A maker of heavy six-axis robots needs a reducer gearbox for the shoulder joint. It sits between the fixed frame and the lower arm, turns the servo motor's speed into torque, and is also the arm's only bearing. Spot-welding lines stop and start the arm all day, so play at this joint shows directly at the tool.

The reducer is supplied without motor, brake or encoder; the motor's brake holds the arm. The motor comes off with the reducer left in place. Fitters must also be able to change the output seal with only the arm removed. The frame holds gear oil at up to 60 °C, open to the reducer's rear. Weld spatter reaches the output side. This is a premium product: accuracy comes before price.

| Target or limit | Value |
|---|---|
| Yearly volume | 3,000 |
| Ratio | 171 |
| Output torque | 5,000 Nm rated, 12,250 Nm starting and stopping |
| Motor | 37 Nm rated, 90 Nm peak, 3,000 rpm at most |
| Output speed | 90°/s |
| Backlash | 1 arc minute at most |
| Arm load | 9,000 N sideways, 250 mm beyond the output face |
| Mass | 110 kg at most |
| Outer diameter | 430 mm at most |
| Room behind the mounting face | 340 mm bore, 20 deep; then 320 across, to 60 deep |
| Frame screws | 32 × M12 × 60 on a 365 mm circle, 120 Nm |
| Arm | face 130 mm from the mounting face; 20 × M16 on 278 mm, 300 Nm; 126 mm pilot; 10 mm clocking pin at 112 mm radius |
| Motor shaft | 32 mm, 10 mm key, M12 centre thread; end 78 mm behind the mounting face, within 0.1 mm of the axis |
| Frame's input seal | 48 mm track, 80 to 118 mm behind the mounting face |

**Design reasoning**

## What the shoulder asks

Three load cases set the sizes:

- **Starting and stopping:** 12,250 Nm at the output. Without losses that is 12,250/171 = 72 Nm at the motor; at 80% efficiency it is 90 Nm.
- **Running:** 5,000/171 = 29 Nm, so a 37 Nm motor allows an efficiency down to 79%.
- **Arm load:** 9,000 N, 250 mm beyond the face.

Backlash is the hard target. One arc minute at a radius of 145 mm is only 0.042 mm.

## Where the ratio of 171 comes from

| Option | At the brief's limits | Verdict |
|---|---|---|
| Planetary stages, ring gear about 290 mm | Three planets carry 12,250/(3 × 0.145) = 28 kN each. Two meshes must share 0.042 mm of play | Loses on backlash |
| One cycloidal stage at motor speed | About 171 pins on 290 mm stand 5.3 mm apart, too close for strong pins | Loses on strength |
| Spur stage, then cycloidal stage | 1 + 40 × 85/20 = 171; pins stand 22.8 mm apart | Chosen |

The spur stage has a 20 tooth pinion and three 85 tooth planet gears, module 1.5, on centres of 78.75 mm. Module 2.5 with 12 and 51 teeth gives the same centres. Its smaller root would leave 5.4 mm of wall around the 13 mm bolt hole, where 20 teeth leave 6.6. The planet gears clear each other by 5.9 mm.

The tooth sum of 105 divides by three, so all three gears mesh with their cranks in step. Each sits on a 17 tooth spline, and 85 = 5 × 17, so any spline position is in time.

## Two discs, three cranks

Each planet gear turns a crank whose eccentrics swing the discs by 2.75 mm. The 39 lobes roll inside 40 pins of 13 mm on a 290 mm circle.

One disc would push the housing sideways with 12,250/0.110 = 111 kN. Two discs half a turn apart cancel that force. What remains is a couple of 56 kN × 25 mm = 1.4 kNm, which the main bearings take.

With three cranks, each eccentric carries 26 kN from torque and up to 19 kN from the sideways push, 45 kN together. Two cranks would raise that to 67 kN. With the lobes' radial push I estimate 50 kN, against a static rating of about 97 kN, still to be confirmed.

The second disc is the first turned over: a quarter-pitch phase in the lobes puts it half a turn behind.

## A carrier that reaches through the discs

Both ends of every crank need support, so the carrier has two halves. Three 68 mm posts on the output half pass through 76 mm windows. As the discs orbit, 1.25 mm stays clear.

The posts bring half the torque from the end plate: 6,125/(3 × 0.085) = 24 kN each. Two M16 screws per post, at 300 Nm, clamp with about 94 kN each. At a friction of 0.15 they hold 28 kN. That margin is too thin at peak: the arm's load adds up to (3.1/0.322 − 4.5)/3 = 1.7 kN per post, and the discs' couple, which reaches the end plate through the crank bearings, adds about 5 kN. That takes the sum past 28 kN. So a taper pin in each post backs them up and fixes the position without play. Carrying 24 kN alone, it would see 24,000/213 = 113 MPa in shear; its true share and its fatigue strength must be worked out before release. One pin stands 3 mm off the pattern, so the halves go together only one way.

## Carrying the arm without loading the gears

A single crossed roller bearing would leave one end of the pins open. Two angular contact ball bearings, 260 × 320 × 28 and back to back, hold the pins at both ends with their outer rings.

Their 40° contact lines meet the axis 322 mm apart. The arm's moment about their middle is 9,000 × 0.343 = 3.1 kNm. With the discs' couple it is 4.5 kNm, and the front bearing sees 4.5/0.322 + 4.5 = 18 kN. The most loaded of 44 balls carries about 5 × 18/(44 × cos 40°) = 2.7 kN.

## Material and process at 3,000 a year

| Piece | Material | Process and what it asks |
|---|---|---|
| Housing | ductile iron | Sand cast, milled; grooves broached through, so the bearing seats are wider than the grooves; seats ground true to them |
| Seal ring | ductile iron | Sand cast, milled, spigot ground |
| Output carrier, end plate | steel C45 | Forged and machined; seats and taper holes ground as a pair |
| Cycloid discs | 16MnCr5 | Forged, milled, carburised; bores and lobes ground in one holding |
| Cranks | 16MnCr5 | Forged, turned, splined, carburised except the spline, ground |
| Planet gears | 16MnCr5 | Forged, broached, hobbed, carburised, ground |
| Input shaft | 16MnCr5 | Turned from bar, hobbed, carburised, ground |
| Ring pins | 100Cr6 | Cold headed, hardened, ground in 0.002 mm grades |
| Crank washers, crank shims | spring steel | Blanked and ground |
| Main shim | spring steel | Laser cut and ground |

The eccentric rollers run straight on crank and disc. That saves two rings per bearing, and is why both parts are carburised.

## The input arrives with the motor

The input shaft has no bearings. It is keyed to the motor shaft and drawn tight by an M12 bolt through its centre, with a bonded seal under the head. The pinion is 33 mm over its teeth, so it passes the frame's 48 mm seal, and a 3 mm lead guides it between the gears. Its neck, 25 mm with a 13 mm hole, sees 32 MPa in shear at 90 Nm.

## Keeping oil in and spatter out

The carrier's crank bores are blind toward the arm, but for a plugged oil port in the first. A lip seal on a 313 mm track closes the output, a cap closes the centre and an O-ring seals the frame spigot. The seal ring's collar covers the lip, with 0.5 mm of gap. A blade in the seam below levers the ring off. Its 306 mm bore passes the 305 mm output face, so the seal can be changed with only the arm removed.

Tapered crank bearings, circlips and screws are catalogue items. The eccentric roller sets and the lip seal are made to order. No cables or hoses pass through.

## Building it, and opening it again

1. Lay the output carrier face down; fit cups, first main bearing and housing.
2. Build cranks, rollers and discs as a set, held by the pressed cones. Lower it over the posts; before the pins go in, the lobes pass with 1 mm to spare.
3. Add the pins, second main bearing, shim and end plate; drive the taper pins and tighten the screws.
4. Set the crank bearings with shims behind circlips, then slide on the planet gears.
5. Fit the seals, seal ring, cap and plugs.

For service, two jacking threads part the flange from the frame, and three threads push the end plate off its posts.

## Verdict on each target

| Target | Result |
|---|---|
| Ratio 171 | Met |
| 5,000 / 12,250 Nm | To be tested; lobe pressure at peak is estimated at 2,270 MPa. Life under all-day starts isn't shown: lobes, eccentric rollers, crank bearings and taper pins need a fatigue sum from the robot's duty cycle |
| Motor torque | To be tested; needs 79% efficiency at rated torque and 80% at peak |
| 90°/s | Met: 15 × 171 = 2,565 rpm, of 3,000 allowed |
| Backlash 1′ | To be tested; lobes and pins 0.31, rollers 0.17, gears 0.27 and splines 0.13 add to 0.9′ at nominal sizes. Pins one grade too small add 0.13′ and use up the rest, so the tolerances have to be summed too |
| Arm load | To be tested; 2.7 kN on the worst ball before preload, still to be compared with the bearing's static rating |
| Mass 110 kg | Met by estimate, 98 kg; to be weighed |
| Diameter 430 mm | Met: 390 mm |
| Rear room | Met: spigot 16.5 of 20 mm long; gears 288 of 320 mm across; crank ends 53 of 60 mm deep |
| Frame and arm joints | Sizes met; at a friction of 0.15 they slip at about 44 and 39 kNm |
| Motor shaft and input seal | Met, narrowly: the 0.1 mm offset takes up to 0.20 mm at the flanks, where tooth play gives 0.19 and spline play 0.09; full track runs from 75.5 to 122.5 mm |
| Motor and output seal changes | Met: the input shaft leaves with the motor; the seal ring lifts over the output face |
| Oil at 60 °C, weld spatter | To be tested |
| 3,000 a year, price | Processes suit the volume; not costed |

I accept these weak spots. The carrier halves are a matched pair and can't be swapped singly. Two bought items are special sizes. Pinion alignment depends on the motor. The housing's lip at the seam is only 2 mm thick, so the blade needs care.

design.py (build123d, millimetres) builds the pieces and their assembly, and ends with product, the parts list, where each made piece names the folder of its shop programs. Its other words: bodies: what moves as one, the first standing still; joins: how the copies of a body hold; joints: a tree, each at 0 in the pose drawn; flexible: thin and springy; loops: pins that close a linkage; couples: gears, screws, belts and cables; order: each copy with the way it comes from, and how far; show: about six seconds of the product at work; stands: false if it is held, hung or bolted down; mounted: what a wall, door or bench holds; hosted: borne by the machine named in part_of; part_of: the larger machine; yearly: how many are made in a year; spec: the ratings, loads, sizes and flows of such a product; tolerances: datums, sizes and fits that matter, by piece.

FILE: design.py
"""Two-stage cycloidal (RV) reducer for the shoulder of a heavy six-axis robot, ratio 171."""
import functools
import math

from build123d import *


# ---- Gearing
PINS, PIN_CIRCLE, GROOVE_D = 40, 290, 13
PIN_D = GROOVE_D - 0.004  # the nominal grade: pins are ground in steps of 0.002, and their grade sets the play of each housing and pair of discs
LOBES = PINS - 1
THROW = 2.75  # eccentricity
FLANK_PLAY = 0.003  # where the flank drives; with pins, rollers, splines and gears the output as drawn has 0.9 minutes of backlash
LOBE_RELIEF = 0.04  # the lobes are cut for a pin circle of so much less radius, which leaves oil room at tip and root
CRANKS = 3
MODULE, PINION_TEETH, PLANET_TEETH, PRESSURE_ANGLE = 1.5, 20, 85, 20
BACKLASH = 0.1  # off the teeth of each gear, so that the motor may hold the pinion 0.1 off the axis
CRANK_R = MODULE * (PINION_TEETH + PLANET_TEETH) / 2
RATIO = 1 + PINS * PLANET_TEETH / PINION_TEETH
SPLINE_TEETH = PLANET_TEETH // 5  # five gear teeth to each, so a planet gear is in time however it goes on
SPLINE_D, SPLINE_FIT, SPLINE_PLAY = 28, 0.01, 0.02  # DIN 5480 28 x 1.5 x 17, centred on its ground tips; play there and on the flanks
SPLINE_ANGLE = 25  # a hobbed flank for the standard's 30 degrees
SPLINE_BORE = MODULE * (SPLINE_TEETH - 1.5)

# ---- Duty at the robot's shoulder
RATED_TORQUE, PEAK_TORQUE, MOTOR_TORQUE = 5000, 12250, 37  # N m at the output, there when starting and stopping, and at the input
ARM_WEIGHT, ARM_OFFSET = 9000, 250  # N of arms, wrist and payload, so far out from the output face
SWING = (-65, 85)  # degrees that the robot uses; the reducer itself turns without end

# ---- Bought bearings, seals and circlips
MAIN_BORE, MAIN_OD, MAIN_W = 260, 320, 28  # angular contact ball bearing 71852, 40 degrees
MAIN_BALLS, MAIN_BALL_D, MAIN_INNER_RIB, MAIN_OUTER_RIB = 44, 17.5, 282, 298
TAPER_BORE, TAPER_OD, TAPER_W, CONE_W, CUP_W = 35, 72, 24.25, 23, 19  # tapered roller bearing 32207
TAPER_ROLLERS = 16
ECCENTRIC_D, DISC_BORE, CAGE_W, ROLLERS, ROLLER_L = 50, 70, 23.8, 14, 20  # roller and cage set, in the bearing maker's size for this reducer
ROLLER_D = (DISC_BORE - ECCENTRIC_D) / 2 - 0.002  # graded to each bore and eccentric
TRACK_D, SEAL_OD, SEAL_W = 313, 333, 12  # radial shaft seal, in the seal maker's size for this reducer
CAP_D, CAP_W = 80, 10  # sealing cap VK 80x10
ORING_BORE, ORING_CORD = 330, 4  # stretched 1% in its groove, squeezed 25% by the robot's frame
BORE_RING_T, BORE_RING_GROOVE, BORE_RING_SLOT = 2.5, 75, 2.65  # DIN 472, 72
SHAFT_RING_T, SHAFT_RING_GROOVE, SHAFT_RING_SLOT = 1.5, 26.6, 1.6  # DIN 471, 28

# ---- Fits and edges
TIGHT = 0.02  # interference of a bearing's seat: m5 on a shaft, M6 or N6 in a bore
DOWEL_TIGHT = 0.015  # of a taper pin that is driven home
LEAD = 1  # lead-in chamfer
SEAL_LEAD = 30  # degrees of the cones that a seal's lip goes over, DIN 3760
EDGE = 0.5  # broken edge
FINE_EDGE = 0.25  # the same on narrow lands and at the O-ring's groove
PITCH = {8: 1.25, 10: 1.5, 12: 1.75, 16: 2}  # ISO metric coarse
RUN_OUT = 2  # pitches of drilled hole under a thread

# ---- Heights over the underside of the flange
FLANGE_T, BODY_TOP, SHOULDER, COLLAR_TOP, FACE = 38, 109, 112, 125, 130
GEAR_LOW, GEAR_W = -49, 16
GEAR_HIGH = GEAR_LOW + GEAR_W
ROOM_LOW, ROOM_W = 12, 50  # the discs' room between the carrier's halves
ROOM_HIGH = ROOM_LOW + ROOM_W
SET_BACK = 0.5  # of each main bearing from that room, more than its width tolerance of 0.35
LAND_LOW, LAND_HIGH = ROOM_LOW - SET_BACK, ROOM_HIGH + SET_BACK  # the pin ring
LAND_W = LAND_HIGH - LAND_LOW
SPIGOT_END = LAND_LOW - MAIN_W
HEAD_LOW = LAND_HIGH + MAIN_W
PINION_END = -126

# ---- Housing
FLANGE_D, BODY_D, FOOT_R = 390, 342, 3
FLANGE_HOLES, FLANGE_PCD, FLANGE_HOLE_D = 32, 365, 13  # ISO 273 fine, for M12 x 60
SPOT_D, SPOT_DEEP, FLANGE_SINK = 19, 0.3, 13.5  # flat seats for ISO 4762 heads
SPOT_R = 1  # the seats run out in this radius, which leaves no square rim
SPOT_FLOOR, SPOT_CUT_D = FLANGE_T - SPOT_DEEP, SPOT_D + 2 * SPOT_R
JACK_M, JACK_ANGLES, JACK_PLUG_L, JACK_PLUG_SUNK = 12, (90, 270), 12, 2  # plugged jacking threads
SPIGOT_D = 340  # h6 in the robot's frame
ORING_SLOT, ORING_DEPTH, ORING_Z = 5.4, 3, -8
ORING_LOW, ORING_HIGH = ORING_Z - ORING_SLOT / 2, ORING_Z + ORING_SLOT / 2
MOUTH_D, MOUTH_LOW = SEAL_OD, HEAD_LOW + 1  # seat of the lip seal and of the ring over it
SEAM_D, SEAM_W = 337, 1.5  # the seam under the seal ring, which takes a blade to lever the ring off

# ---- Seal ring
COLLAR_D, COLLAR_GAP, COLLAR_R = 311, 0.5, 1.5
RING_LOW, RING_TIGHT = MOUTH_LOW + SEAL_W + 0.5, 0.1

# ---- Output carrier
FACE_D, RECESS_D, RECESS_DEEP, RECESS_R, FACE_EDGE = 305, 245, 6, 3, 1.5
OPENING_D, OPENING_DEEP = 126, 16  # H8, centres the arm, which stays clear of the recess and its fillet
TRACK_TOP = RING_LOW  # the seal runs on a step under the seal ring, 11 larger than the face's edge as DIN 3760 asks
CONE_TOP = TRACK_TOP + (TRACK_D - FACE_D) / 2 / math.tan(math.radians(SEAL_LEAD))
RECESS_FLOOR = FACE - RECESS_DEEP
OPENING_FLOOR = RECESS_FLOOR - OPENING_DEEP
OUTPUT_HOLES, OUTPUT_PCD, OUTPUT_M = 20, 278, 16
INNER_PCD, COVER_M, COVER_ANGLES, PULLER_M = 160, 8, (45, 135, 225, 315), 10
PLUG_R, PLUG_M, PLUG_PITCH = 102, 16, 1.5  # oil port for a DIN 906 plug
LOCATOR_R, LOCATOR_D = 112, 10  # H7, clocks the arm
OUTPUT_THREAD, INNER_THREAD, PLUG_THREAD, LOCATOR_DEEP = 30, 14, 13, 12  # depths
PLUG_L, OILWAY_D = 10, PULLER_M - PITCH[PULLER_M]
PASSAGE_D = 40  # through both halves, for oil and for a key on the draw bolt
HEAD_RELIEF = 1.5  # clears the outer ring
POST_R, POST_D = 85, 68
CUP_SHOULDER_D, CUP_RELIEF = 62, 4
SCREW_M, SCREW_L, SCREW_HOLE_D, SCREW_BORE_D, SCREW_BORE_DEEP = 16, 80, 17, 26, 17  # class 12.9, tightened to 300 N m
SCREW_SPOTS = ((-6, -17), (-6, 17))  # outward and sideways from a post's axis
SCREW_FREE, SCREW_THREAD = 26, 62  # plain and tapped depth in a post: the screws reach past its root
DOWEL_D, DOWEL_L, DOWEL_TAPER, DOWEL_M, DOWEL_THREAD = 16, 60, 1 / 50, 10, 16  # taper pins ISO 8736, tapped for a puller
DOWEL_OUT = (18, 18, 15)  # from each post's axis; the odd one lets the halves go together only as they were ground
DOWEL_TIP, DOWEL_FLOOR = ROOM_LOW + 25, ROOM_LOW + 29

# ---- End plate, shims and discs
MAIN_SHIM_T, CRANK_SHIM_T, CRANK_SHIM_BORE, SHIM_PLAY = 2, 2, 62, 0.3
PLATE_D, PLATE_BACK = 272, -27
PLATE_SHOULDER = SPIGOT_END - MAIN_SHIM_T
PUSH_M, PUSH_OUT = 10, -26  # threads under the posts, whose screws push the plate off for service
DISC_PLAY = 0.1
DISC_T = (ROOM_W - 3 * DISC_PLAY) / 2
CENTRE_D, WINDOW_D = 60, 76
BORE_LEAD = 1.25  # on a disc's crank bores; clears the crank washers where a wide tapered bearing sets them into the discs' room
OIL_HOLES, OIL_HOLE_PCD, OIL_HOLE_D = 6, 230, 8.5
LOBE_PHASE = 90 / LOBES  # a quarter pitch, so that the same disc turned over runs half a turn behind
LOBE_STEPS = (0, 0.025, 0.06, 0.11, 0.19, 0.31, 0.43, 0.57, 0.69, 0.81, 0.89, 0.94, 0.975, 1)  # where a lobe's arcs meet, to lie within 0.002 of the cycloid
PIN_L = LAND_W - 2 * DISC_PLAY

# ---- Crankshafts and planet gears
WASHER_D, WASHER_T = 66, 2
CRANK_COLLAR_D, CRANK_COLLAR_W, CRANK_FILLET = 62, 2, 0.8
CRANK_MID = ROOM_LOW + ROOM_W / 2
JOURNAL_L, UNDERCUT_W, UNDERCUT_DEEP = 24, 1.5, 0.3
NECK_D, SPLINE_OVER, CENTRE_HOLE_D = 21.5, 4, 5
CENTRE_HOLE_DEEP = CENTRE_HOLE_D / 2 / math.tan(math.radians(30))
INDEX_D, INDEX_R, INDEX_DEEP = 4, 7, 6  # H7 in both ends: clocks every set-up, and shows the throw at assembly
CUP_HIGH = ROOM_HIGH + WASHER_T + TAPER_W
CUP_LOW = ROOM_LOW - WASHER_T - TAPER_W
GEAR_HUB_D, GEAR_RIM_D, GEAR_DISH = 48, 110, 2
GEAR_LEAD = 1.5  # on the ends of the teeth and of the spline

# ---- Input shaft
PINION_W, PINION_LEAD, PINION_NECK_D, PINION_NECK_L = 24, 3, 25, 21
PINION_TOP = GEAR_LOW - 2 + PINION_W
SHANK_D, SHANK_END_D = 48, 44  # h8 track for the seal in the robot's frame, with the cones of DIN 3760
SHANK_CONE = (SHANK_D - SHANK_END_D) / 2 / math.tan(math.radians(SEAL_LEAD))
MOTOR_SHAFT_D, MOTOR_SHAFT_L, KEY_W, KEY_TO = 32, 42, 10, 19.3  # H6 bore, keyway to DIN 6885
CHIP_ROOM_D, CHIP_ROOM_W, SOCKET_R = 40, 6, 0.5  # the socket's corners are round, for the quench
DRAW_M, DRAW_L, DRAW_HOLE_D = 12, 75, 13  # into the motor shaft's centre DIN 332 DS M12, threaded from 9.5 to 28 deep; it draws the shaft's end onto the socket's floor
DRAW_SEAL_D, DRAW_SEAL_BORE, DRAW_SEAL_T = 18, 12.7, 1.5  # bonded seal under its head

# ---- As shipped
HOUSING_TURN, CARRIER_TURN = 11.25, 33
CRANK_TURN = (PINS * HOUSING_TURN - LOBES * (CARRIER_TURN + LOBE_PHASE)) % 360
PINION_TURN = CARRIER_TURN + (PLANET_TEETH * (CARRIER_TURN + 180 - CRANK_TURN) - 180) / PINION_TEETH
BOLT_L, BOLTS = 65, ((-18, 47), (162, 38))  # angle on the carrier, head over the face
SPARE_CORD, SPARE_AT = 5.3, (8, 1)
SPARE_COIL = ((33, 9), (34, 3), (34, 0), (34, 0), (37, 0), (41, 0), (41, 0), (42, 0),  # radius and lift at each quarter turn
              (46, 14), (44, 7), (48, 2), (49, 5), (50, 22), (47, 13), (43, 7), (41, 9))


def polar(r, angle):
    return r * math.cos(math.radians(angle)), r * math.sin(math.radians(angle))


def ring_of(d, count, start=0):
    return [polar(d / 2, start + 360 * k / count) for k in range(count)]


def on_posts(*spots):
    """Places given outward and sideways from the axis of each post."""
    return [polar(math.hypot(POST_R + out, side), 360 * (k + 0.5) / CRANKS + math.degrees(math.atan2(side, POST_R + out)))
            for k in range(CRANKS) for out, side in spots]


CRANK_AT = ring_of(2 * CRANK_R, CRANKS)
POST_AT, SCREW_AT, PUSH_AT = on_posts((0, 0)), on_posts(*SCREW_SPOTS), on_posts((PUSH_OUT, 0))
DOWEL_AT = [on_posts((out, 0))[k] for k, out in enumerate(DOWEL_OUT)]
PIN_AT = ring_of(PIN_CIRCLE, PINS)
FLANGE_AT = ring_of(FLANGE_PCD, FLANGE_HOLES, 180 / FLANGE_HOLES)
JACK_AT = [polar(FLANGE_PCD / 2, a) for a in JACK_ANGLES]
OUTPUT_AT = ring_of(OUTPUT_PCD, OUTPUT_HOLES)
COVER_AT = [polar(INNER_PCD / 2, a) for a in COVER_ANGLES]
PULLER_AT = ring_of(INNER_PCD, CRANKS)
OIL_HOLE_AT = ring_of(OIL_HOLE_PCD, OIL_HOLES, 180 / OIL_HOLES)
PLUG_AT, LOCATOR_AT = [(PLUG_R, 0)], [(-LOCATOR_R, 0)]
UP = (Align.CENTER, Align.CENTER, Align.MIN)
DOWN = (Align.CENTER, Align.CENTER, Align.MAX)


# ---- Sketches and features
def half_section(*corners):
    """Half of a round piece. A corner is (diameter, z), (diameter, z, chamfer) or (diameter, z, 0, radius)."""
    with BuildSketch(Plane.XZ, mode=Mode.PRIVATE) as sketch:
        Polygon(*[(c[0] / 2, c[1]) for c in corners], align=None)
        for d, z, *edge in corners:
            if edge:
                corner = sketch.vertices().sort_by_distance((d / 2, z, 0))[0]
                chamfer(corner, edge[0]) if edge[0] else fillet(corner, edge[1])
    return sketch.sketch


def level(z, over=False):
    """A height over the flange's underside; over turns the piece upside down."""
    return Pos(0, 0, z) * Rot(180 * over, 0, 0)


def at_height(z, spots):
    return [(x, y, z) for x, y in spots]


def blind_hole(d, depth, sink, tap_drill=None, drilled=None):
    """The room of a countersunk hole that ends in a drill's point; a thread stands at its major diameter."""
    core, bottom = tap_drill or d, drilled or depth
    step = [(d, -depth), (core, -depth)] if tap_drill else []
    with BuildPart(mode=Mode.PRIVATE) as hole:
        revolve(half_section((0, 0), (sink, 0), (d, (d - sink) / 2), *step, (core, -bottom),
                             (0, -bottom - core / 2 * math.tan(math.radians(20)))), Axis.Z)
    return hole.part


def tapped_hole(m, depth):
    return blind_hole(m, depth, m + 1, m - PITCH[m], depth + RUN_OUT * PITCH[m])


def spot_face():
    """The room of a screw head's seat on the flange; z = 0 is its floor."""
    top = SPOT_DEEP + FOOT_R
    with BuildPart(mode=Mode.PRIVATE) as spot:
        revolve(half_section((0, 0), (SPOT_CUT_D, 0, 0, SPOT_R), (SPOT_CUT_D, top), (0, top)), Axis.Z)
    return spot.part


def taper_d(z):
    """The diameter of a taper pin's hole at that height."""
    return DOWEL_D - DOWEL_TIGHT + (DOWEL_TIP - z) * DOWEL_TAPER


def taper_hole(mouth):
    """The room of a taper pin, which runs through the end plate into a post; it is countersunk at the height mouth."""
    point = DOWEL_FLOOR + DOWEL_D / 2 * math.tan(math.radians(20))
    with BuildPart(mode=Mode.PRIVATE) as hole:
        revolve(half_section((0, mouth), (taper_d(mouth) + 2 * EDGE, mouth), (taper_d(mouth + EDGE), mouth + EDGE), (taper_d(DOWEL_FLOOR), DOWEL_FLOOR), (0, point)), Axis.Z)
    return hole.part


def centre_hole():
    """The room of a 60 degree centre, for turning and grinding."""
    with BuildPart(mode=Mode.PRIVATE) as hole:
        Cone(0, CENTRE_HOLE_D / 2, CENTRE_HOLE_DEEP, align=DOWN)
    return hole.part


def tooth_half_angle(r, teeth, pressure_angle, thinned):
    """Half the angle that an involute tooth fills at radius r, in degrees."""
    pitch_r, alpha = MODULE * teeth / 2, math.radians(pressure_angle)
    beta = math.acos(min(pitch_r * math.cos(alpha) / r, 1))
    return math.degrees((math.pi * MODULE / 2 - thinned) / (2 * pitch_r) + math.tan(alpha) - alpha - math.tan(beta) + beta)


def toothed(teeth, pressure_angle, thinned, tip_d=None, root_d=None):
    """Outline of a spur gear or spline, with a tooth on +x."""
    tip, root = (tip_d or MODULE * (teeth + 2)) / 2, (root_d or MODULE * (teeth - 2.5)) / 2
    foot = max(root, MODULE * teeth / 2 * math.cos(math.radians(pressure_angle)))
    radii = (foot, (2 * foot + tip) / 3, tip)
    half = [tooth_half_angle(r, teeth, pressure_angle, thinned) for r in radii]
    with BuildSketch(mode=Mode.PRIVATE) as sketch:
        with BuildLine():
            for k in range(teeth):
                a, b = 360 * k / teeth, 360 * (k + 1) / teeth
                ThreePointArc(*[polar(r, a - h) for r, h in zip(radii, half)])
                ThreePointArc(polar(tip, a - half[2]), polar(tip, a), polar(tip, a + half[2]))
                ThreePointArc(*[polar(r, a + h) for r, h in zip(radii, half)])
                ThreePointArc(polar(foot, a + half[0]), polar(root, (a + b) / 2), polar(foot, b - half[0]))
        make_face()
    return sketch.sketch


def lobe_point(t, off=0):
    """The disc's flank at t lobes from the first root, or a point so far off it: the path of a pin's centre, less the pin and its play."""
    a, r = 2 * math.pi * t / LOBES, PIN_CIRCLE / 2 - LOBE_RELIEF
    x, y = r * math.cos(a) - THROW * math.cos(PINS * a), r * math.sin(a) - THROW * math.sin(PINS * a)
    nx, ny = r * math.cos(a) - THROW * PINS * math.cos(PINS * a), r * math.sin(a) - THROW * PINS * math.sin(PINS * a)
    relief_on_flank = LOBE_RELIEF * math.sqrt(1 - (THROW * PINS / r) ** 2)
    back = (PIN_D / 2 + FLANK_PLAY - relief_on_flank - off) / math.hypot(nx, ny)
    x, y = x - back * nx, y - back * ny
    return polar(math.hypot(x, y), math.degrees(math.atan2(y, x)) + LOBE_PHASE)


def lobe_arcs(steps):
    """The flank as a chain of arcs (start, middle, end), which meet at these shares of each lobe."""
    return [[lobe_point(k + t) for t in (a, (a + b) / 2, b)] for k in range(LOBES) for a, b in zip(steps, steps[1:])]


def plain_ring(outer, inner, thickness):
    with BuildPart() as ring:
        with BuildSketch():
            Circle(outer / 2)
            Circle(inner / 2, mode=Mode.SUBTRACT)
        extrude(amount=thickness)
    return ring.part


# ---- Made pieces
@functools.cache
def make_housing():
    """Ring gear and mounting flange; z = 0 is the flange's underside, as for the carrier and the shafts."""
    seat, slot_d = MAIN_OD - TIGHT, SPIGOT_D - 2 * ORING_DEPTH
    with BuildPart() as housing:
        revolve(half_section(
            (seat, SPIGOT_END, LEAD), (SPIGOT_D, SPIGOT_END, LEAD),
            (SPIGOT_D, ORING_LOW, FINE_EDGE), (slot_d, ORING_LOW), (slot_d, ORING_HIGH), (SPIGOT_D, ORING_HIGH, FINE_EDGE),
            (SPIGOT_D, 0), (FLANGE_D, 0, LEAD), (FLANGE_D, FLANGE_T, LEAD), (BODY_D, FLANGE_T, 0, FOOT_R),
            (BODY_D, BODY_TOP - SEAM_W, EDGE), (SEAM_D, BODY_TOP - SEAM_W), (SEAM_D, BODY_TOP), (MOUTH_D, BODY_TOP, LEAD), (MOUTH_D, MOUTH_LOW), (seat, MOUTH_LOW, LEAD),
            (seat, LAND_HIGH), (PIN_CIRCLE, LAND_HIGH), (PIN_CIRCLE, LAND_LOW), (seat, LAND_LOW)), Axis.Z)
        with BuildSketch(Plane.XY.offset(LAND_LOW)):  # pin grooves, finished last; seats and spigot are ground true to them
            with Locations(*PIN_AT):
                Circle(GROOVE_D / 2)
        extrude(amount=LAND_W, mode=Mode.SUBTRACT)
        with Locations(*at_height(SPOT_FLOOR, FLANGE_AT + JACK_AT)):
            add(spot_face(), mode=Mode.SUBTRACT)
        with Locations(*at_height(SPOT_FLOOR, FLANGE_AT)):
            CounterSinkHole(FLANGE_HOLE_D / 2, FLANGE_SINK / 2, FLANGE_T, 90)
        with Locations(*at_height(SPOT_FLOOR, JACK_AT)):
            CounterSinkHole(JACK_M / 2, FLANGE_SINK / 2, FLANGE_T, 90)
        with Locations(*at_height(0, FLANGE_AT + JACK_AT)):  # no burr on the face that bears on the robot's frame
            Cone(FLANGE_SINK / 2, FLANGE_SINK / 2 - LEAD, LEAD, align=UP, mode=Mode.SUBTRACT)
    return housing.part


@functools.cache
def make_seal_ring():
    """Lies over the output seal, outside the oil room; its collar keeps weld spatter off the lip."""
    bore, spigot = FACE_D + 2 * COLLAR_GAP, MOUTH_D + RING_TIGHT
    with BuildPart() as ring:
        revolve(half_section(
            (bore, CONE_TOP), (TRACK_D + 2 * COLLAR_GAP, RING_LOW), (spigot, RING_LOW, EDGE), (spigot, BODY_TOP), (BODY_D, BODY_TOP, FINE_EDGE), (BODY_D, SHOULDER, EDGE),
            (COLLAR_D, SHOULDER, 0, COLLAR_R), (COLLAR_D, COLLAR_TOP, EDGE), (bore, COLLAR_TOP, FINE_EDGE)), Axis.Z)
    return ring.part


@functools.cache
def make_output_carrier():
    """Output face, upper bearing seats and the three posts; the first crank lies on +x.
    It and its end plate are a numbered pair: all their seats are ground in line while they are screwed and pinned together."""
    seat, cap_low = MAIN_BORE + TIGHT, OPENING_FLOOR - CAP_W
    with BuildPart() as carrier:
        revolve(half_section(
            (PASSAGE_D, ROOM_HIGH), (seat, ROOM_HIGH, LEAD), (seat, HEAD_LOW), (MAIN_INNER_RIB, HEAD_LOW), (MAIN_INNER_RIB, HEAD_LOW + HEAD_RELIEF),
            (TRACK_D, HEAD_LOW + HEAD_RELIEF), (TRACK_D, TRACK_TOP), (FACE_D, CONE_TOP), (FACE_D, FACE, FACE_EDGE),
            (RECESS_D, FACE, EDGE), (RECESS_D, RECESS_FLOOR, 0, RECESS_R), (OPENING_D, RECESS_FLOOR, EDGE), (OPENING_D, OPENING_FLOOR),
            (CAP_D, OPENING_FLOOR, LEAD), (CAP_D, cap_low), (PASSAGE_D, cap_low)), Axis.Z)
        with Locations(*at_height(ROOM_HIGH, POST_AT)):
            Cylinder(POST_D / 2, ROOM_W, align=DOWN)
        chamfer(carrier.edges().group_by(Axis.Z)[0], LEAD)
        with Locations(*at_height(ROOM_HIGH, CRANK_AT)):  # blind seats of the cups
            Cylinder((TAPER_OD - TIGHT) / 2, CUP_HIGH - ROOM_HIGH, align=UP, mode=Mode.SUBTRACT)
            Cylinder(CUP_SHOULDER_D / 2, CUP_HIGH + CUP_RELIEF - ROOM_HIGH, align=UP, mode=Mode.SUBTRACT)
            Cone(TAPER_OD / 2 + LEAD, TAPER_OD / 2 - LEAD, 2 * LEAD, align=UP, mode=Mode.SUBTRACT)
        with Locations(*at_height(ROOM_LOW, SCREW_AT)):
            add(tapped_hole(SCREW_M, SCREW_THREAD), rotation=(180, 0, 0), mode=Mode.SUBTRACT)
            Cylinder(SCREW_HOLE_D / 2, SCREW_FREE, align=UP, mode=Mode.SUBTRACT)
        with Locations(*DOWEL_AT):
            add(taper_hole(ROOM_LOW), mode=Mode.SUBTRACT)
        with Locations(*at_height(FACE, OUTPUT_AT)):
            add(tapped_hole(OUTPUT_M, OUTPUT_THREAD), mode=Mode.SUBTRACT)
        with Locations(*at_height(RECESS_FLOOR, COVER_AT)):
            add(tapped_hole(COVER_M, INNER_THREAD), mode=Mode.SUBTRACT)
        with Locations(*at_height(RECESS_FLOOR, PULLER_AT)):
            add(tapped_hole(PULLER_M, INNER_THREAD), mode=Mode.SUBTRACT)
        with Locations(*at_height(RECESS_FLOOR, LOCATOR_AT)):
            add(blind_hole(LOCATOR_D, LOCATOR_DEEP, LOCATOR_D + 1), mode=Mode.SUBTRACT)
        with Locations(*at_height(RECESS_FLOOR, PLUG_AT)):  # oil port into the first crank's bore
            add(blind_hole(PLUG_M, PLUG_THREAD, PLUG_M + 1, PLUG_M - PLUG_PITCH, PLUG_THREAD + RUN_OUT * PLUG_PITCH), mode=Mode.SUBTRACT)
            Hole(OILWAY_D / 2, RECESS_FLOOR - CUP_HIGH)
    return carrier.part


@functools.cache
def make_end_plate():
    # The carrier's rear half
    seat, ring_top, thick = MAIN_BORE + TIGHT, CUP_LOW - CRANK_SHIM_T, ROOM_LOW - PLATE_BACK
    with BuildPart() as plate:
        revolve(half_section(
            (PASSAGE_D, PLATE_BACK, LEAD), (PLATE_D, PLATE_BACK, LEAD), (PLATE_D, PLATE_SHOULDER), (seat, PLATE_SHOULDER),
            (seat, ROOM_LOW, LEAD), (PASSAGE_D, ROOM_LOW, LEAD)), Axis.Z)
        with Locations(*[Pos(x, y, PLATE_BACK) * Rot(180, 0, 0) for x, y in CRANK_AT]):
            CounterSinkHole((TAPER_OD - TIGHT) / 2, TAPER_OD / 2 + LEAD, thick, 90)
        with Locations(*at_height(ring_top + BORE_RING_SLOT - BORE_RING_T, CRANK_AT)):
            Cylinder(BORE_RING_GROOVE / 2, BORE_RING_SLOT, align=DOWN, mode=Mode.SUBTRACT)
        with Locations(*[Pos(x, y, PLATE_BACK) * Rot(180, 0, 0) for x, y in SCREW_AT]):
            CounterBoreHole(SCREW_HOLE_D / 2, SCREW_BORE_D / 2, SCREW_BORE_DEEP, thick)
        with Locations(*DOWEL_AT):
            add(taper_hole(PLATE_BACK), mode=Mode.SUBTRACT)
        with Locations(*[Pos(x, y, PLATE_BACK) * Rot(180, 0, 0) for x, y in PUSH_AT]):
            CounterSinkHole(PUSH_M / 2, PUSH_M / 2 + EDGE, thick, 90)
    return plate.part


@functools.cache
def make_cycloid_disc():
    # 39 lobes, ground after hardening in one holding with the crank bores; z = 0 is the middle plane
    with BuildPart() as disc:
        with BuildSketch():
            with BuildLine():
                for arc in lobe_arcs(LOBE_STEPS):
                    ThreePointArc(*arc)
            make_face()
            Circle(CENTRE_D / 2, mode=Mode.SUBTRACT)
            with Locations(*POST_AT):
                Circle(WINDOW_D / 2, mode=Mode.SUBTRACT)
            with Locations(*CRANK_AT):
                Circle(DISC_BORE / 2, mode=Mode.SUBTRACT)
        extrude(amount=DISC_T / 2, both=True)
        for d, size in ((CENTRE_D, EDGE), (WINDOW_D, EDGE), (DISC_BORE, BORE_LEAD)):
            chamfer([e for e in disc.edges().filter_by(GeomType.CIRCLE) if e.is_closed and abs(e.radius - d / 2) < 0.01], size)
        with Locations(*OIL_HOLE_AT):
            Hole(OIL_HOLE_D / 2)
    return disc.part


@functools.cache
def make_ring_pin():
    # Lies half sunk in a groove of the housing
    with BuildPart() as pin:
        Cylinder(PIN_D / 2, PIN_L, align=UP)
        chamfer(pin.edges().filter_by(GeomType.CIRCLE), EDGE)
    return pin.part


@functools.cache
def make_crankshaft():
    # The upper eccentric, a spline tooth and both index holes point to +x
    journal, undercut = TAPER_BORE + TIGHT, TAPER_BORE - 2 * UNDERCUT_DEEP
    top, low, spline_top, end = ROOM_HIGH + JOURNAL_L, ROOM_LOW - JOURNAL_L, GEAR_HIGH + SPLINE_OVER, GEAR_LOW - SPLINE_OVER
    with BuildPart() as crank:
        revolve(half_section((0, end), (SPLINE_D, end, LEAD), (SPLINE_D, spline_top), (0, spline_top)), Axis.Z)
        extrude(Pos(0, 0, end) * toothed(SPLINE_TEETH, SPLINE_ANGLE, SPLINE_PLAY, SPLINE_D + SPLINE_FIT), spline_top - end, mode=Mode.INTERSECT)
        for z in (GEAR_HIGH, GEAR_LOW - SHAFT_RING_SLOT):
            with BuildSketch(Plane.XY.offset(z)):
                Circle(SPLINE_D)
                Circle(SHAFT_RING_GROOVE / 2, mode=Mode.SUBTRACT)
            extrude(amount=SHAFT_RING_SLOT, mode=Mode.SUBTRACT)
        revolve(half_section(
            (0, spline_top), (NECK_D, spline_top), (NECK_D, low, 0, LEAD), (journal, low, LEAD), (journal, ROOM_LOW - UNDERCUT_W),
            (undercut, ROOM_LOW - UNDERCUT_W), (undercut, ROOM_HIGH + UNDERCUT_W), (journal, ROOM_HIGH + UNDERCUT_W), (journal, top, LEAD), (0, top)), Axis.Z)
        with Locations((0, 0, CRANK_MID)):
            Cylinder(CRANK_COLLAR_D / 2, CRANK_COLLAR_W)
        with Locations((THROW, 0, CRANK_MID)):
            Cylinder(ECCENTRIC_D / 2, ROOM_W / 2, align=UP)
        with Locations((-THROW, 0, CRANK_MID)):
            Cylinder(ECCENTRIC_D / 2, ROOM_W / 2, align=DOWN)
        rims = crank.edges().filter_by(GeomType.CIRCLE).filter_by(lambda e: abs(e.radius - ECCENTRIC_D / 2) < 0.01).sort_by(Axis.Z)
        chamfer([rims[0], rims[-1]], EDGE)
        roots = crank.edges().filter_by(GeomType.CIRCLE).filter_by(lambda e: abs(e.radius - ECCENTRIC_D / 2) < 0.01).sort_by(Axis.Z)
        fillet(roots[1:-1], CRANK_FILLET)
        with Locations(level(top), level(end, True)):
            add(centre_hole(), mode=Mode.SUBTRACT)
            with Locations((INDEX_R, 0)):
                add(blind_hole(INDEX_D, INDEX_DEEP, INDEX_D + EDGE), mode=Mode.SUBTRACT)
    return crank.part


@functools.cache
def make_planet_gear():
    """A tooth and a spline gap lie on +x; z = 0 is the middle plane."""
    tip, top = MODULE * (PLANET_TEETH + 2), GEAR_W / 2
    with BuildPart() as gear:
        extrude(toothed(PLANET_TEETH, PRESSURE_ANGLE, BACKLASH), top, both=True)
        extrude(toothed(SPLINE_TEETH, SPLINE_ANGLE, 0, SPLINE_D + SPLINE_FIT, SPLINE_BORE), top, both=True, mode=Mode.SUBTRACT)
        dish = half_section((GEAR_HUB_D, top), (GEAR_HUB_D + 4 * GEAR_DISH, top - GEAR_DISH), (GEAR_RIM_D - 4 * GEAR_DISH, top - GEAR_DISH), (GEAR_RIM_D, top))
        tooth_lead = half_section((tip - 2 * GEAR_LEAD, top), (tip + 2 * GEAR_LEAD, top - 2 * GEAR_LEAD), (tip + 2 * GEAR_LEAD, top))
        spline_lead = half_section((SPLINE_BORE + 2 * GEAR_LEAD, top), (SPLINE_BORE - 2 * GEAR_LEAD, top), (SPLINE_BORE - 2 * GEAR_LEAD, top - 2 * GEAR_LEAD))
        for cut in (dish, tooth_lead, spline_lead):  # dished faces and lead-ins
            revolve(cut, Axis.Z, mode=Mode.SUBTRACT)
            revolve(cut.mirror(Plane.XY), Axis.Z, mode=Mode.SUBTRACT)
    return gear.part


@functools.cache
def make_input_shaft():
    # The pinion. It has no bearings of its own: it is keyed and bolted to the shaft of the robot's motor, and goes in with that.
    tip, teeth_low = MODULE * (PINION_TEETH + 2), PINION_TOP - PINION_W
    shank_top, bore_top = teeth_low - PINION_NECK_L, PINION_END + MOTOR_SHAFT_L
    with BuildPart() as shaft:
        revolve(half_section((DRAW_HOLE_D, teeth_low), (tip, teeth_low), (tip, PINION_TOP, PINION_LEAD), (DRAW_HOLE_D, PINION_TOP)), Axis.Z)
        extrude(Pos(0, 0, teeth_low) * toothed(PINION_TEETH, PRESSURE_ANGLE, BACKLASH), PINION_W, mode=Mode.INTERSECT)
        revolve(half_section(
            (DRAW_HOLE_D, teeth_low), (PINION_NECK_D, teeth_low), (PINION_NECK_D, shank_top, 0, LEAD),
            (SHANK_END_D, shank_top), (SHANK_D, shank_top - SHANK_CONE), (SHANK_D, PINION_END + SHANK_CONE), (SHANK_END_D, PINION_END),
            (MOTOR_SHAFT_D, PINION_END, LEAD), (MOTOR_SHAFT_D, bore_top), (CHIP_ROOM_D, bore_top, 0, SOCKET_R),
            (CHIP_ROOM_D, bore_top + CHIP_ROOM_W, 0, SOCKET_R), (DRAW_HOLE_D, bore_top + CHIP_ROOM_W)), Axis.Z)
        fillet(shaft.edges().filter_by(GeomType.CIRCLE).filter_by(lambda e: abs(e.radius - PINION_NECK_D / 2) < 0.01).sort_by(Axis.Z)[-1], EDGE)
        with BuildSketch(Plane.XY.offset(PINION_END)):
            RectangleRounded(KEY_TO, KEY_W, SOCKET_R, align=(Align.MIN, Align.CENTER))
        extrude(amount=MOTOR_SHAFT_L + SOCKET_R, mode=Mode.SUBTRACT)
    return shaft.part


def make_crank_washer():
    # Keeps a roller set on its eccentric
    return plain_ring(WASHER_D, TAPER_BORE + SHIM_PLAY, WASHER_T)


def make_crank_shim():
    # Ground to set the preload of a crank's bearings
    return plain_ring(TAPER_OD - SHIM_PLAY, CRANK_SHIM_BORE, CRANK_SHIM_T)


def make_main_shim():
    # Ground to set the preload of the main bearings, up to 0.9 thicker where these are short
    return plain_ring(PLATE_D, MAIN_BORE + 2 * SHIM_PLAY, MAIN_SHIM_T)


# ---- Bought pieces
BALL_CIRCLE = (MAIN_BORE + MAIN_OD) / 2
RACE_R = MAIN_BALL_D / 2 + 0.03


def main_ring(*corners):
    """A ring of a main bearing; z = 0 is the face toward the pins."""
    with BuildPart() as ring:
        revolve(half_section(*corners), Axis.Z)
        with Locations((0, 0, MAIN_W / 2)):
            Torus(BALL_CIRCLE / 2, RACE_R, mode=Mode.SUBTRACT)
    return ring.part


def make_main_outer_ring():
    low_rib = BALL_CIRCLE + MAIN_BALL_D - 1
    return main_ring((MAIN_OUTER_RIB, 0), (MAIN_OD, 0, 1.5), (MAIN_OD, MAIN_W, 1), (low_rib, MAIN_W), (low_rib, MAIN_W / 2), (MAIN_OUTER_RIB, MAIN_W / 2))


def make_main_inner_ring():
    low_rib = BALL_CIRCLE - MAIN_BALL_D + 1
    return main_ring((MAIN_BORE, 0, 1), (low_rib, 0), (low_rib, MAIN_W / 2), (MAIN_INNER_RIB, MAIN_W / 2), (MAIN_INNER_RIB, MAIN_W), (MAIN_BORE, MAIN_W, 1))


def make_main_ball_set():
    with BuildPart() as balls:
        with Locations((0, 0, MAIN_W / 2)):
            Cylinder(BALL_CIRCLE / 2 + 2, MAIN_BALL_D + 4)
            Cylinder(BALL_CIRCLE / 2 - 2, MAIN_BALL_D + 4, mode=Mode.SUBTRACT)
            with PolarLocations(BALL_CIRCLE / 2, MAIN_BALLS):
                Sphere(MAIN_BALL_D / 2, rotation=(0, 90, 0))
    return balls.part


CUP_RACE = ((66.8, TAPER_W - CUP_W), (57.4, TAPER_W))  # the cup's raceway, 14 degrees


def make_taper_cup():
    """z = 0 is the back of the cone."""
    with BuildPart() as cup:
        revolve(half_section(CUP_RACE[0], (TAPER_OD, TAPER_W - CUP_W, 0.5), (TAPER_OD, TAPER_W, 1.5), CUP_RACE[1]), Axis.Z)
    return cup.part


def make_taper_cone():
    (d0, z0), (d1, z1) = CUP_RACE
    lean, half_angle, big_r, length = math.degrees(math.atan2((d0 - d1) / 2, z1 - z0)), 2, 4.8, 16
    inward, down = polar(big_r + 0.02, lean - half_angle)
    with BuildPart() as cone:
        revolve(half_section((TAPER_BORE, 0, 1.5), (53, 0), (53, 3.5), (48.6, 3.5), (42.8, 20), (45, 20), (45, CONE_W), (TAPER_BORE, CONE_W, 0.5)), Axis.Z)
        with PolarLocations(d0 / 2 - inward, TAPER_ROLLERS):
            with Locations(Pos(0, 0, z0 - down) * Rot(0, half_angle - lean, 0)):
                Cone(big_r, big_r - length * math.tan(math.radians(half_angle)), length, align=UP)
    return cone.part


def make_roller_set():
    pitch = ECCENTRIC_D + ROLLER_D
    with BuildPart() as cage:
        Cylinder(pitch / 2 + 2.5, CAGE_W)
        Cylinder(pitch / 2 - 2.5, CAGE_W, mode=Mode.SUBTRACT)
        with PolarLocations(pitch / 2, ROLLERS):
            Cylinder(ROLLER_D / 2, ROLLER_L)
    return cage.part


def make_lip_seal():
    """As fitted, with lip and rim squeezed to shaft and bore; the spring side looks down, toward the oil."""
    with BuildPart() as seal:
        revolve(half_section(
            (SEAL_OD, 0, EDGE), (SEAL_OD, SEAL_W, EDGE), (TRACK_D + 2, SEAL_W), (TRACK_D, SEAL_W - 1), (TRACK_D + 3, SEAL_W - 3), (TRACK_D, 4), (TRACK_D, 3),
            (TRACK_D + 3, 1), (TRACK_D + 8, 1), (TRACK_D + 8, SEAL_W - 3), (SEAL_OD - 5, SEAL_W - 3), (SEAL_OD - 5, 0)), Axis.Z)
    return seal.part


def make_sealing_cap():
    with BuildPart() as cap:
        revolve(half_section((0, CAP_W), (CAP_D, CAP_W, EDGE), (CAP_D, 0, EDGE), (CAP_D - 5, 0), (CAP_D - 5, CAP_W - 2.5), (0, CAP_W - 2.5)), Axis.Z)
    return cap.part


def retaining_ring(groove_d, thickness, back, lug, side):
    """A tapered ring with two eyes; side is 1 on a shaft and -1 in a bore."""
    eye_r = groove_d / 2 + side * lug / 2
    eyes = [(-math.sqrt(eye_r ** 2 - (0.7 * lug) ** 2), way * 0.7 * lug) for way in (1, -1)]
    with BuildPart() as ring:
        with BuildSketch():
            radii = [(groove_d / 2, 0), (groove_d / 2 + side * 0.75 * back, side * 0.25 * back)][::-side]
            for (r, shift), mode in zip(radii, (Mode.ADD, Mode.SUBTRACT)):
                with Locations((shift, 0)):
                    Circle(r, mode=mode)
            with Locations(*eyes):
                Circle(0.48 * lug)
                Circle(0.2 * lug, mode=Mode.SUBTRACT)
            Rectangle(groove_d, 0.8 * lug, align=(Align.MAX, Align.CENTER), mode=Mode.SUBTRACT)
        extrude(amount=thickness)
    return ring.part


def make_cup_circlip():
    return retaining_ring(BORE_RING_GROOVE, BORE_RING_T, 6.4, 7.8, -1)


def make_gear_circlip():
    return retaining_ring(SHAFT_RING_GROOVE, SHAFT_RING_T, 3.2, 4.7, 1)


def make_o_ring():
    with BuildPart() as ring:
        Torus(SPIGOT_D / 2 - ORING_DEPTH + ORING_CORD / 2, ORING_CORD / 2)
    return ring.part


def make_spare_o_ring():
    """Packed with the unit for the fitter, and sealing nothing here; z = 0 is what it lies on."""
    points = []
    for k, (r, lift) in enumerate(SPARE_COIL):
        next_r, next_lift = SPARE_COIL[(k + 1) % len(SPARE_COIL)]
        for share in (0, 1 / 3, 2 / 3):
            ease = share * share * (3 - 2 * share) if 0 in (lift, next_lift) else share
            points.append((*polar(r + (next_r - r) * share, 90 * (k + share)), SPARE_CORD / 2 + 0.1 + lift + (next_lift - lift) * ease))
    path = Edge.make_spline([Vector(p) for p in points], periodic=True)
    with BuildPart() as coil:
        for half in (path.trim(0, 0.5), path.trim(0.5, 1)):
            with BuildSketch(Plane(half @ 0, z_dir=half % 0)):
                Circle(SPARE_CORD / 2)
            sweep(path=half, clean=False)
    return coil.part


def hex_socket(across_flats, depth, top):
    with BuildSketch(Plane.XY.offset(top - depth), mode=Mode.PRIVATE) as socket:
        RegularPolygon(across_flats / 2, 6, major_radius=False)
    return socket.sketch


def cap_screw(m, length, across_flats):
    with BuildPart() as screw:
        revolve(half_section((0, -length), (m, -length, 0.6), (m, 0), (1.5 * m, 0), (1.5 * m, m, m / 10), (0, m)), Axis.Z)
        extrude(hex_socket(across_flats, 0.55 * m, m), 0.55 * m, mode=Mode.SUBTRACT)
    return screw.part


def make_carrier_screw():
    return cap_screw(SCREW_M, SCREW_L, 14)


def make_draw_bolt():
    return cap_screw(DRAW_M, DRAW_L, 10)


def make_draw_bolt_seal():
    return plain_ring(DRAW_SEAL_D, DRAW_SEAL_BORE, DRAW_SEAL_T)


def make_transport_bolt():
    with BuildPart() as bolt:
        with BuildSketch():
            RegularPolygon(12, 6, major_radius=False)
        extrude(amount=10)
        revolve(half_section((0, 0), (28, 0), (28, 8.6), (23, 10), (0, 10)), Axis.Z, mode=Mode.INTERSECT)
        revolve(half_section((0, -BOLT_L), (OUTPUT_M, -BOLT_L, 0.6), (OUTPUT_M, 0), (0, 0)), Axis.Z)
    return bolt.part


def socket_plug(d, length, across_flats, depth):
    with BuildPart() as plug:
        revolve(half_section((0, -length), (d, -length, 0.6), (d, 0), (0, 0)), Axis.Z)
        extrude(hex_socket(across_flats, depth, 0), depth, mode=Mode.SUBTRACT)
    return plug.part


def make_oil_plug():
    # Its thread tapers 1 in 16 and seals by that; drawn parallel
    return socket_plug(PLUG_M, PLUG_L, 8, 5)


def make_jack_plug():
    return socket_plug(JACK_M, JACK_PLUG_L, 6, 5.6)


def make_dowel():
    """z = 0 is the small end."""
    with BuildPart() as dowel:
        revolve(half_section((0, 0), (DOWEL_D, 0, LEAD), (DOWEL_D + DOWEL_L * DOWEL_TAPER, -DOWEL_L, LEAD), (0, -DOWEL_L)), Axis.Z)
        with Locations(level(-DOWEL_L, True)):
            add(tapped_hole(DOWEL_M, DOWEL_THREAD), mode=Mode.SUBTRACT)
    return dowel.part

# ---- Places
BASE = -PINION_END
ON_HOUSING = Pos(0, 0, BASE) * Rot(0, 0, HOUSING_TURN)
ON_CARRIER = Pos(0, 0, BASE) * Rot(0, 0, CARRIER_TURN)
ON_MOTOR = Pos(0, 0, BASE) * Rot(0, 0, PINION_TURN)
CRANK_AXES = ring_of(2 * CRANK_R, CRANKS, CARRIER_TURN)
ON_CRANKS = [Pos(x, y, BASE) * Rot(0, 0, CRANK_TURN) for x, y in CRANK_AXES]
IN_BORES = [ON_CARRIER * Rot(0, 0, 360 * k / CRANKS) * Pos(CRANK_R, 0) for k in range(CRANKS)]
SWINGS = [polar(THROW, CRANK_TURN), polar(-THROW, CRANK_TURN)]
DISC_Z = [CRANK_MID + way * (DISC_T + DISC_PLAY) / 2 for way in (1, -1)]
CAGE_RISE = (ROOM_W + CRANK_COLLAR_W) / 4
MAIN_PLACES = [level(LAND_HIGH), level(LAND_LOW, True)]
TAPER_PLACES = [level(ROOM_HIGH + WASHER_T), level(ROOM_LOW - WASHER_T, True)]

if __name__ == "__main__":
    pin, disc, crank, planet = make_ring_pin(), make_cycloid_disc(), make_crankshaft(), make_planet_gear()
    outer, inner, balls = make_main_outer_ring(), make_main_inner_ring(), make_main_ball_set()
    cup, cone, rollers = make_taper_cup(), make_taper_cone(), make_roller_set()
    washer, shim, bore_ring, shaft_ring = make_crank_washer(), make_crank_shim(), make_cup_circlip(), make_gear_circlip()
    screw, dowel, bolt, jack_plug = make_carrier_screw(), make_dowel(), make_transport_bolt(), make_jack_plug()
    assembly = Compound(children=[
        ON_HOUSING * make_housing(),  # Housing-1
        ON_HOUSING * make_seal_ring(),  # Seal ring-1
        ON_HOUSING * level(MOUTH_LOW) * make_lip_seal(),  # Lip seal-1
        ON_HOUSING * level(ORING_Z) * make_o_ring(),  # Spigot O-ring-1
        *[ON_HOUSING * Pos(x, y, FLANGE_T - JACK_PLUG_SUNK) * jack_plug for x, y in JACK_AT],  # Jack plug
        *[ON_HOUSING * Pos(x, y, CRANK_MID - PIN_L / 2) * pin for x, y in PIN_AT],  # Ring pin
        *[ON_HOUSING * place * outer for place in MAIN_PLACES],  # Main outer ring
        *[ON_CARRIER * place * balls for place in MAIN_PLACES],  # Main ball set
        *[ON_CARRIER * place * inner for place in MAIN_PLACES],  # Main inner ring
        ON_CARRIER * make_output_carrier(),  # Output carrier-1
        ON_CARRIER * make_end_plate(),  # End plate-1
        ON_CARRIER * level(PLATE_SHOULDER) * make_main_shim(),  # Main shim-1
        *[ON_CARRIER * Pos(x, y) * level(PLATE_BACK + SCREW_BORE_DEEP, True) * screw for x, y in SCREW_AT],  # Carrier screw
        *[ON_CARRIER * Pos(x, y, DOWEL_TIP) * dowel for x, y in DOWEL_AT],  # Dowel
        *[bore * place * cup for place in TAPER_PLACES for bore in IN_BORES],  # Taper cup
        *[bore * level(CUP_LOW - CRANK_SHIM_T) * shim for bore in IN_BORES],  # Crank shim
        *[bore * level(CUP_LOW - CRANK_SHIM_T - BORE_RING_T) * bore_ring for bore in IN_BORES],  # Cup circlip
        *[axis * crank for axis in ON_CRANKS],  # Crankshaft
        *[axis * place * cone for place in TAPER_PLACES for axis in ON_CRANKS],  # Taper cone
        *[axis * level(z) * washer for z in (ROOM_HIGH, ROOM_LOW - WASHER_T) for axis in ON_CRANKS],  # Crank washer
        *[axis * Pos(way * THROW, 0, CRANK_MID + way * CAGE_RISE) * rollers for way in (1, -1) for axis in ON_CRANKS],  # Roller set
        *[axis * level(GEAR_LOW + GEAR_W / 2) * planet for axis in ON_CRANKS],  # Planet gear
        *[axis * level(z) * shaft_ring for z in (GEAR_HIGH, GEAR_LOW - SHAFT_RING_T) for axis in ON_CRANKS],  # Gear circlip
        Pos(*SWINGS[0]) * ON_CARRIER * level(DISC_Z[0]) * disc,  # Cycloid disc-1
        Pos(*SWINGS[1]) * ON_CARRIER * level(DISC_Z[1], True) * disc,  # Cycloid disc-2
        ON_MOTOR * make_input_shaft(),  # Input shaft-1
        ON_MOTOR * level(PINION_TOP) * make_draw_bolt_seal(),  # Draw bolt seal-1
        ON_MOTOR * level(PINION_TOP + DRAW_SEAL_T) * make_draw_bolt(),  # Draw bolt-1
        ON_CARRIER * level(OPENING_FLOOR - CAP_W) * make_sealing_cap(),  # Sealing cap-1
        ON_CARRIER * Pos(PLUG_R, 0, RECESS_FLOOR - EDGE) * make_oil_plug(),  # Oil plug-1
        *[ON_CARRIER * Pos(*polar(OUTPUT_PCD / 2, angle), FACE + up) * bolt for angle, up in BOLTS],  # Transport bolt
        Pos(*SPARE_AT, BASE + OPENING_FLOOR) * make_spare_o_ring(),  # Spare O-ring-1
    ])


def copies(name, *numbers):
    return [f"{name}-{n}" for n in numbers]


def all_of(name, count):
    return copies(name, *range(1, count + 1))


def put(names, side, travel):
    return {"put": names, "from": [0, 0, side], "travel": travel}


EACH = range(1, CRANKS + 1)
Z = [0, 0, 1]
DEEPEST_PIN = round((CRANK_TURN - HOUSING_TURN) * PINS / 360) % PINS + 1
MAIN_BEARING = "angular contact ball bearing 71852 B, 260x320x28"
TAPER_BEARING = "tapered roller bearing 32207, 35x72x24.25"
ECCENTRIC_AT = [[[x + dx, y + dy, BASE + z] for x, y in CRANK_AXES] for (dx, dy), z in zip(SWINGS, DISC_Z)]

product = {
    "name": "Cycloidal robot joint reducer, ratio 171",
    "yearly": 3000,
    "part_of": "six-axis industrial robot",
    "stands": False,
    "mounted": ["Housing-1"],
    "pieces": {
        "Housing": {"folder": "housing", "material": "ductile iron", "finish": "#f07818 paint"},
        "Seal ring": {"folder": "seal_ring", "material": "ductile iron", "finish": "#f07818 paint"},
        "Output carrier": {"folder": "output_carrier", "material": "steel C45", "finish": "steel"},
        "End plate": {"folder": "end_plate", "material": "steel C45", "finish": "steel"},
        "Cycloid disc": {"folder": "cycloid_disc", "material": "case-hardening steel 16MnCr5", "finish": "steel"},
        "Ring pin": {"folder": "ring_pin", "material": "bearing steel 100Cr6", "finish": "steel"},
        "Crankshaft": {"folder": "crankshaft", "material": "case-hardening steel 16MnCr5", "finish": "steel"},
        "Planet gear": {"folder": "planet_gear", "material": "case-hardening steel 16MnCr5", "finish": "blackened steel"},
        "Input shaft": {"folder": "input_shaft", "material": "case-hardening steel 16MnCr5", "finish": "steel"},
        "Crank washer": {"folder": "crank_washer", "material": "spring steel", "finish": "steel"},
        "Crank shim": {"folder": "crank_shim", "material": "spring steel", "finish": "steel"},
        "Main shim": {"folder": "main_shim", "material": "spring steel", "finish": "steel"},
        "Main outer ring": {"bought": MAIN_BEARING, "material": "bearing steel 100Cr6", "finish": "steel", "grams": 1900},
        "Main ball set": {"bought": MAIN_BEARING, "material": "bearing steel 100Cr6", "finish": "chrome", "grams": 1100},
        "Main inner ring": {"bought": MAIN_BEARING, "material": "bearing steel 100Cr6", "finish": "steel", "grams": 1600},
        "Taper cup": {"bought": TAPER_BEARING, "material": "bearing steel 100Cr6", "finish": "steel", "grams": 150},
        "Taper cone": {"bought": TAPER_BEARING, "material": "bearing steel 100Cr6", "finish": "steel", "grams": 290},
        "Roller set": {"bought": "needle roller and cage bearing K 50x70x24", "material": "bearing steel 100Cr6", "finish": "steel", "grams": 230},
        "Draw bolt": {"bought": f"ISO4762 M{DRAW_M}x{DRAW_L}", "finish": "blackened steel", "hosted": True},
        "Draw bolt seal": {"bought": f"bonded sealing washer {DRAW_SEAL_BORE}x{DRAW_SEAL_D}x{DRAW_SEAL_T}", "material": "steel", "finish": "zinc steel", "grams": 1.3},
        "Lip seal": {"bought": f"radial shaft seal {TRACK_D}x{SEAL_OD}x{SEAL_W} FKM", "material": "rubber FKM", "finish": "black rubber", "grams": 190},
        "Sealing cap": {"bought": "sealing cap VK 80x10 NBR", "material": "rubber NBR", "finish": "black rubber", "grams": 55},
        "Spigot O-ring": {"bought": f"ORING {ORING_BORE}x{ORING_CORD}", "material": "rubber NBR"},
        "Spare O-ring": {"bought": "spare O-ring, NBR, 5.3 cord, coiled", "material": "rubber NBR", "finish": "black rubber", "grams": 29},
        "Cup circlip": {"bought": "internal circlip DIN 472 72x2.5", "material": "spring steel", "finish": "blackened steel", "flexible": True, "grams": 18},
        "Gear circlip": {"bought": "external circlip DIN 471 28x1.5", "material": "spring steel", "finish": "blackened steel", "flexible": True, "grams": 3},
        # Carrier screws and jack plugs go in with locking compound, which no join names
        "Carrier screw": {"bought": f"ISO4762 M{SCREW_M}x{SCREW_L}", "finish": "blackened steel"},
        "Dowel": {"bought": f"ground taper pin ISO 8736 A {DOWEL_D}x{DOWEL_L}", "material": "steel C45", "finish": "steel", "grams": 90},
        "Transport bolt": {"bought": f"ISO4017 M{OUTPUT_M}x{BOLT_L}", "finish": "zinc steel"},
        "Jack plug": {"bought": f"ISO4026 M{JACK_M}x{JACK_PLUG_L}", "finish": "zinc steel"},
        "Oil plug": {"bought": "magnetic screw plug DIN 906 M16x1.5", "material": "steel", "finish": "blackened steel", "grams": 12,
                     "threads": [{"male": True, "d": PLUG_M, "pitch": PLUG_PITCH, "from": [0, 0, 0], "to": [0, 0, -PLUG_L]}]},
    },
    # Balls, rollers and their cages roll at speeds of their own; each set is listed with one of its races
    "bodies": {
        "housing": ["Housing-1"],
        "carrier": ["Output carrier-1", "End plate-1", "Main shim-1", "Sealing cap-1", "Oil plug-1", "Spare O-ring-1",
                    *all_of("Main inner ring", 2), *all_of("Main ball set", 2), *all_of("Carrier screw", 6), *all_of("Dowel", 3), *all_of("Taper cup", 6),
                    *all_of("Crank shim", 3), *all_of("Cup circlip", 3), *all_of("Transport bolt", 2)],
        **{f"crank {k}": [f"Crankshaft-{k}", f"Planet gear-{k}", *[c for name in ("Taper cone", "Crank washer", "Roller set", "Gear circlip") for c in copies(name, k, k + CRANKS)]]
           for k in EACH},
        "disc 1": ["Cycloid disc-1"],
        "disc 2": ["Cycloid disc-2"],
        "input": ["Input shaft-1", "Draw bolt-1", "Draw bolt seal-1"],
    },
    "joins": [
        ["Seal ring-1", "Housing-1", "press"], ["Lip seal-1", "Housing-1", "press"], ["Sealing cap-1", "Output carrier-1", "press"],
        ["Main outer ring-1", "Housing-1", "press"], ["Main outer ring-2", "Housing-1", "press"],
        ["Main inner ring-1", "Output carrier-1", "press"], ["Main inner ring-2", "End plate-1", "press"],
        *[[f"Dowel-{k}", half, "press"] for k in EACH for half in ("Output carrier-1", "End plate-1")],
        *[[f"Taper cup-{k}", "Output carrier-1", "press"] for k in EACH],
        *[[f"Taper cup-{k + CRANKS}", "End plate-1", "press"] for k in EACH],
        *[[cone, f"Crankshaft-{k}", "press"] for k in EACH for cone in copies("Taper cone", k, k + CRANKS)],
        *[[ring, f"Crankshaft-{k}", "snap"] for k in EACH for ring in copies("Gear circlip", k, k + CRANKS)],
        *[[f"Cup circlip-{k}", "End plate-1", "snap"] for k in EACH],
        ["Spare O-ring-1", "Output carrier-1", "rests"],
    ],
    # Sold without motor, brake, encoder or cable, so it has no drives. The input runs in the bearings of the robot's motor.
    # Its angle counts from the carrier: one turn of the output is 170 turns of it there, and 171 in the housing.
    "joints": [
        {"name": "output", "type": "hinge", "on": "housing", "moves": "carrier", "at": [0, 0, BASE + CRANK_MID], "axis": Z},
        {"name": "input", "type": "hinge", "on": "carrier", "moves": "input", "at": [0, 0, BASE + PINION_END + MOTOR_SHAFT_L / 2], "axis": Z, "hosted": True},
        *[{"name": f"crank {k}", "type": "hinge", "on": "carrier", "moves": f"crank {k}", "at": [*CRANK_AXES[k - 1], BASE + CRANK_MID], "axis": Z} for k in EACH],
        *[{"name": f"disc {n}", "type": "hinge", "on": "crank 1", "moves": f"disc {n}", "at": ECCENTRIC_AT[n - 1][0], "axis": Z} for n in (1, 2)],
    ],
    "loops": [{"between": [f"disc {n}", f"crank {k}"], "at": ECCENTRIC_AT[n - 1][k - 1], "axis": Z} for n in (1, 2) for k in (2, 3)],
    # Both discs bear on several pins at once; the last couple names one disc and one pin for them all
    "couples": [
        *[{"follows": f"crank {k}", "drive": "input", "ratio": -PINION_TEETH / PLANET_TEETH, "between": [f"Planet gear-{k}", "Input shaft-1"]} for k in EACH],
        {"follows": "output", "drive": "crank 1", "ratio": -1 / PINS, "between": ["Cycloid disc-1", f"Ring pin-{DEEPEST_PIN}"]},
    ],
    "order": [
        {"put": ["Output carrier-1"]},
        put(copies("Taper cup", 1, 2, 3), -1, 90),
        put(["Main inner ring-1", "Main ball set-1", "Main outer ring-1"], -1, 90),
        put(["Housing-1"], -1, 110),
        # Cranks and discs are built up in a nest, where each cone is pressed on with the crank's other end on an anvil; the cones keep the set together
        {"group": "disc set", "steps": [
            {"put": all_of("Crankshaft", CRANKS)},
            put(copies("Roller set", 1, 2, 3), 1, 60),
            put(["Cycloid disc-1"], 1, 60),
            put(copies("Crank washer", 1, 2, 3), 1, 40),
            put(copies("Taper cone", 1, 2, 3), 1, 40),
            put(copies("Roller set", 4, 5, 6), -1, 100),
            put(["Cycloid disc-2"], -1, 100),
            put(copies("Crank washer", 4, 5, 6), -1, 80),
            put(copies("Taper cone", 4, 5, 6), -1, 80)]},
        put(["@disc set"], -1, 120),
        put(all_of("Ring pin", PINS), -1, 130),
        put(["Main inner ring-2", "Main ball set-2", "Main outer ring-2"], -1, 80),
        {"group": "end plate", "steps": [{"put": ["End plate-1"]}, put(["Main shim-1"], 1, 60)]},
        put(["@end plate"], -1, 80),
        put(all_of("Dowel", 3), -1, 100),
        put(all_of("Carrier screw", 6), -1, 130),
        put(copies("Taper cup", 4, 5, 6), -1, 70),
        put(all_of("Crank shim", 3), -1, 50),
        put(all_of("Cup circlip", 3), -1, 50),
        put(copies("Gear circlip", 1, 2, 3), -1, 30),
        *[put([f"Planet gear-{k}"], -1, 40) for k in EACH],
        put(copies("Gear circlip", 4, 5, 6), -1, 15),
        put(["Spigot O-ring-1"], -1, 50),
        put(["Lip seal-1"], 1, 50),
        put(["Seal ring-1"], 1, 40),
        put(["Sealing cap-1"], 1, 50),
        put(["Oil plug-1"], 1, 30),
        put(all_of("Jack plug", 2), 1, 30),
        put(all_of("Transport bolt", 2), 1, 40),
        put(["Spare O-ring-1"], 1, 40),
        {"group": "input", "steps": [{"put": ["Input shaft-1"]}, put(["Draw bolt seal-1"], 1, 20), put(["Draw bolt-1"], 1, 90)]},
        put(["@input"], -1, 60),
    ],
    # The taper pins' holes are ground through both halves of the carrier while these are screwed together
    "tolerances": {"together": [["Output carrier", "End plate"]]},
    "show": [
        {"move": {"input": 720}, "seconds": 1.5, "steady": True},
        {"move": {"input": SWING[1] * (RATIO - 1)}, "seconds": 1.4},
        {"move": {"input": SWING[0] * (RATIO - 1)}, "seconds": 2.4},
        {"move": {"input": 0}, "seconds": 1.2},
    ],
    "spec": {
        "grams": 98000,
        "size": [FLANGE_D, FLANGE_D, None],
        "mates": [["Housing-1", f"PCD {FLANGE_PCD}"], ["Output carrier-1", f"PCD {OUTPUT_PCD}"]],
        "loads": [{"joint": "output", "newton_metres": PEAK_TORQUE},
                  {"on": "Output carrier-1", "newtons": ARM_WEIGHT, "way": [1, 0, 0], "at": [0, 0, BASE + FACE + ARM_OFFSET]}],
        "work": [{"drive": "input", "by": "motor", "out": "output", "travel": 360 / (RATIO - 1), "newtons": 1000 * RATED_TORQUE, "rated": 1000 * MOTOR_TORQUE}],
    },
}
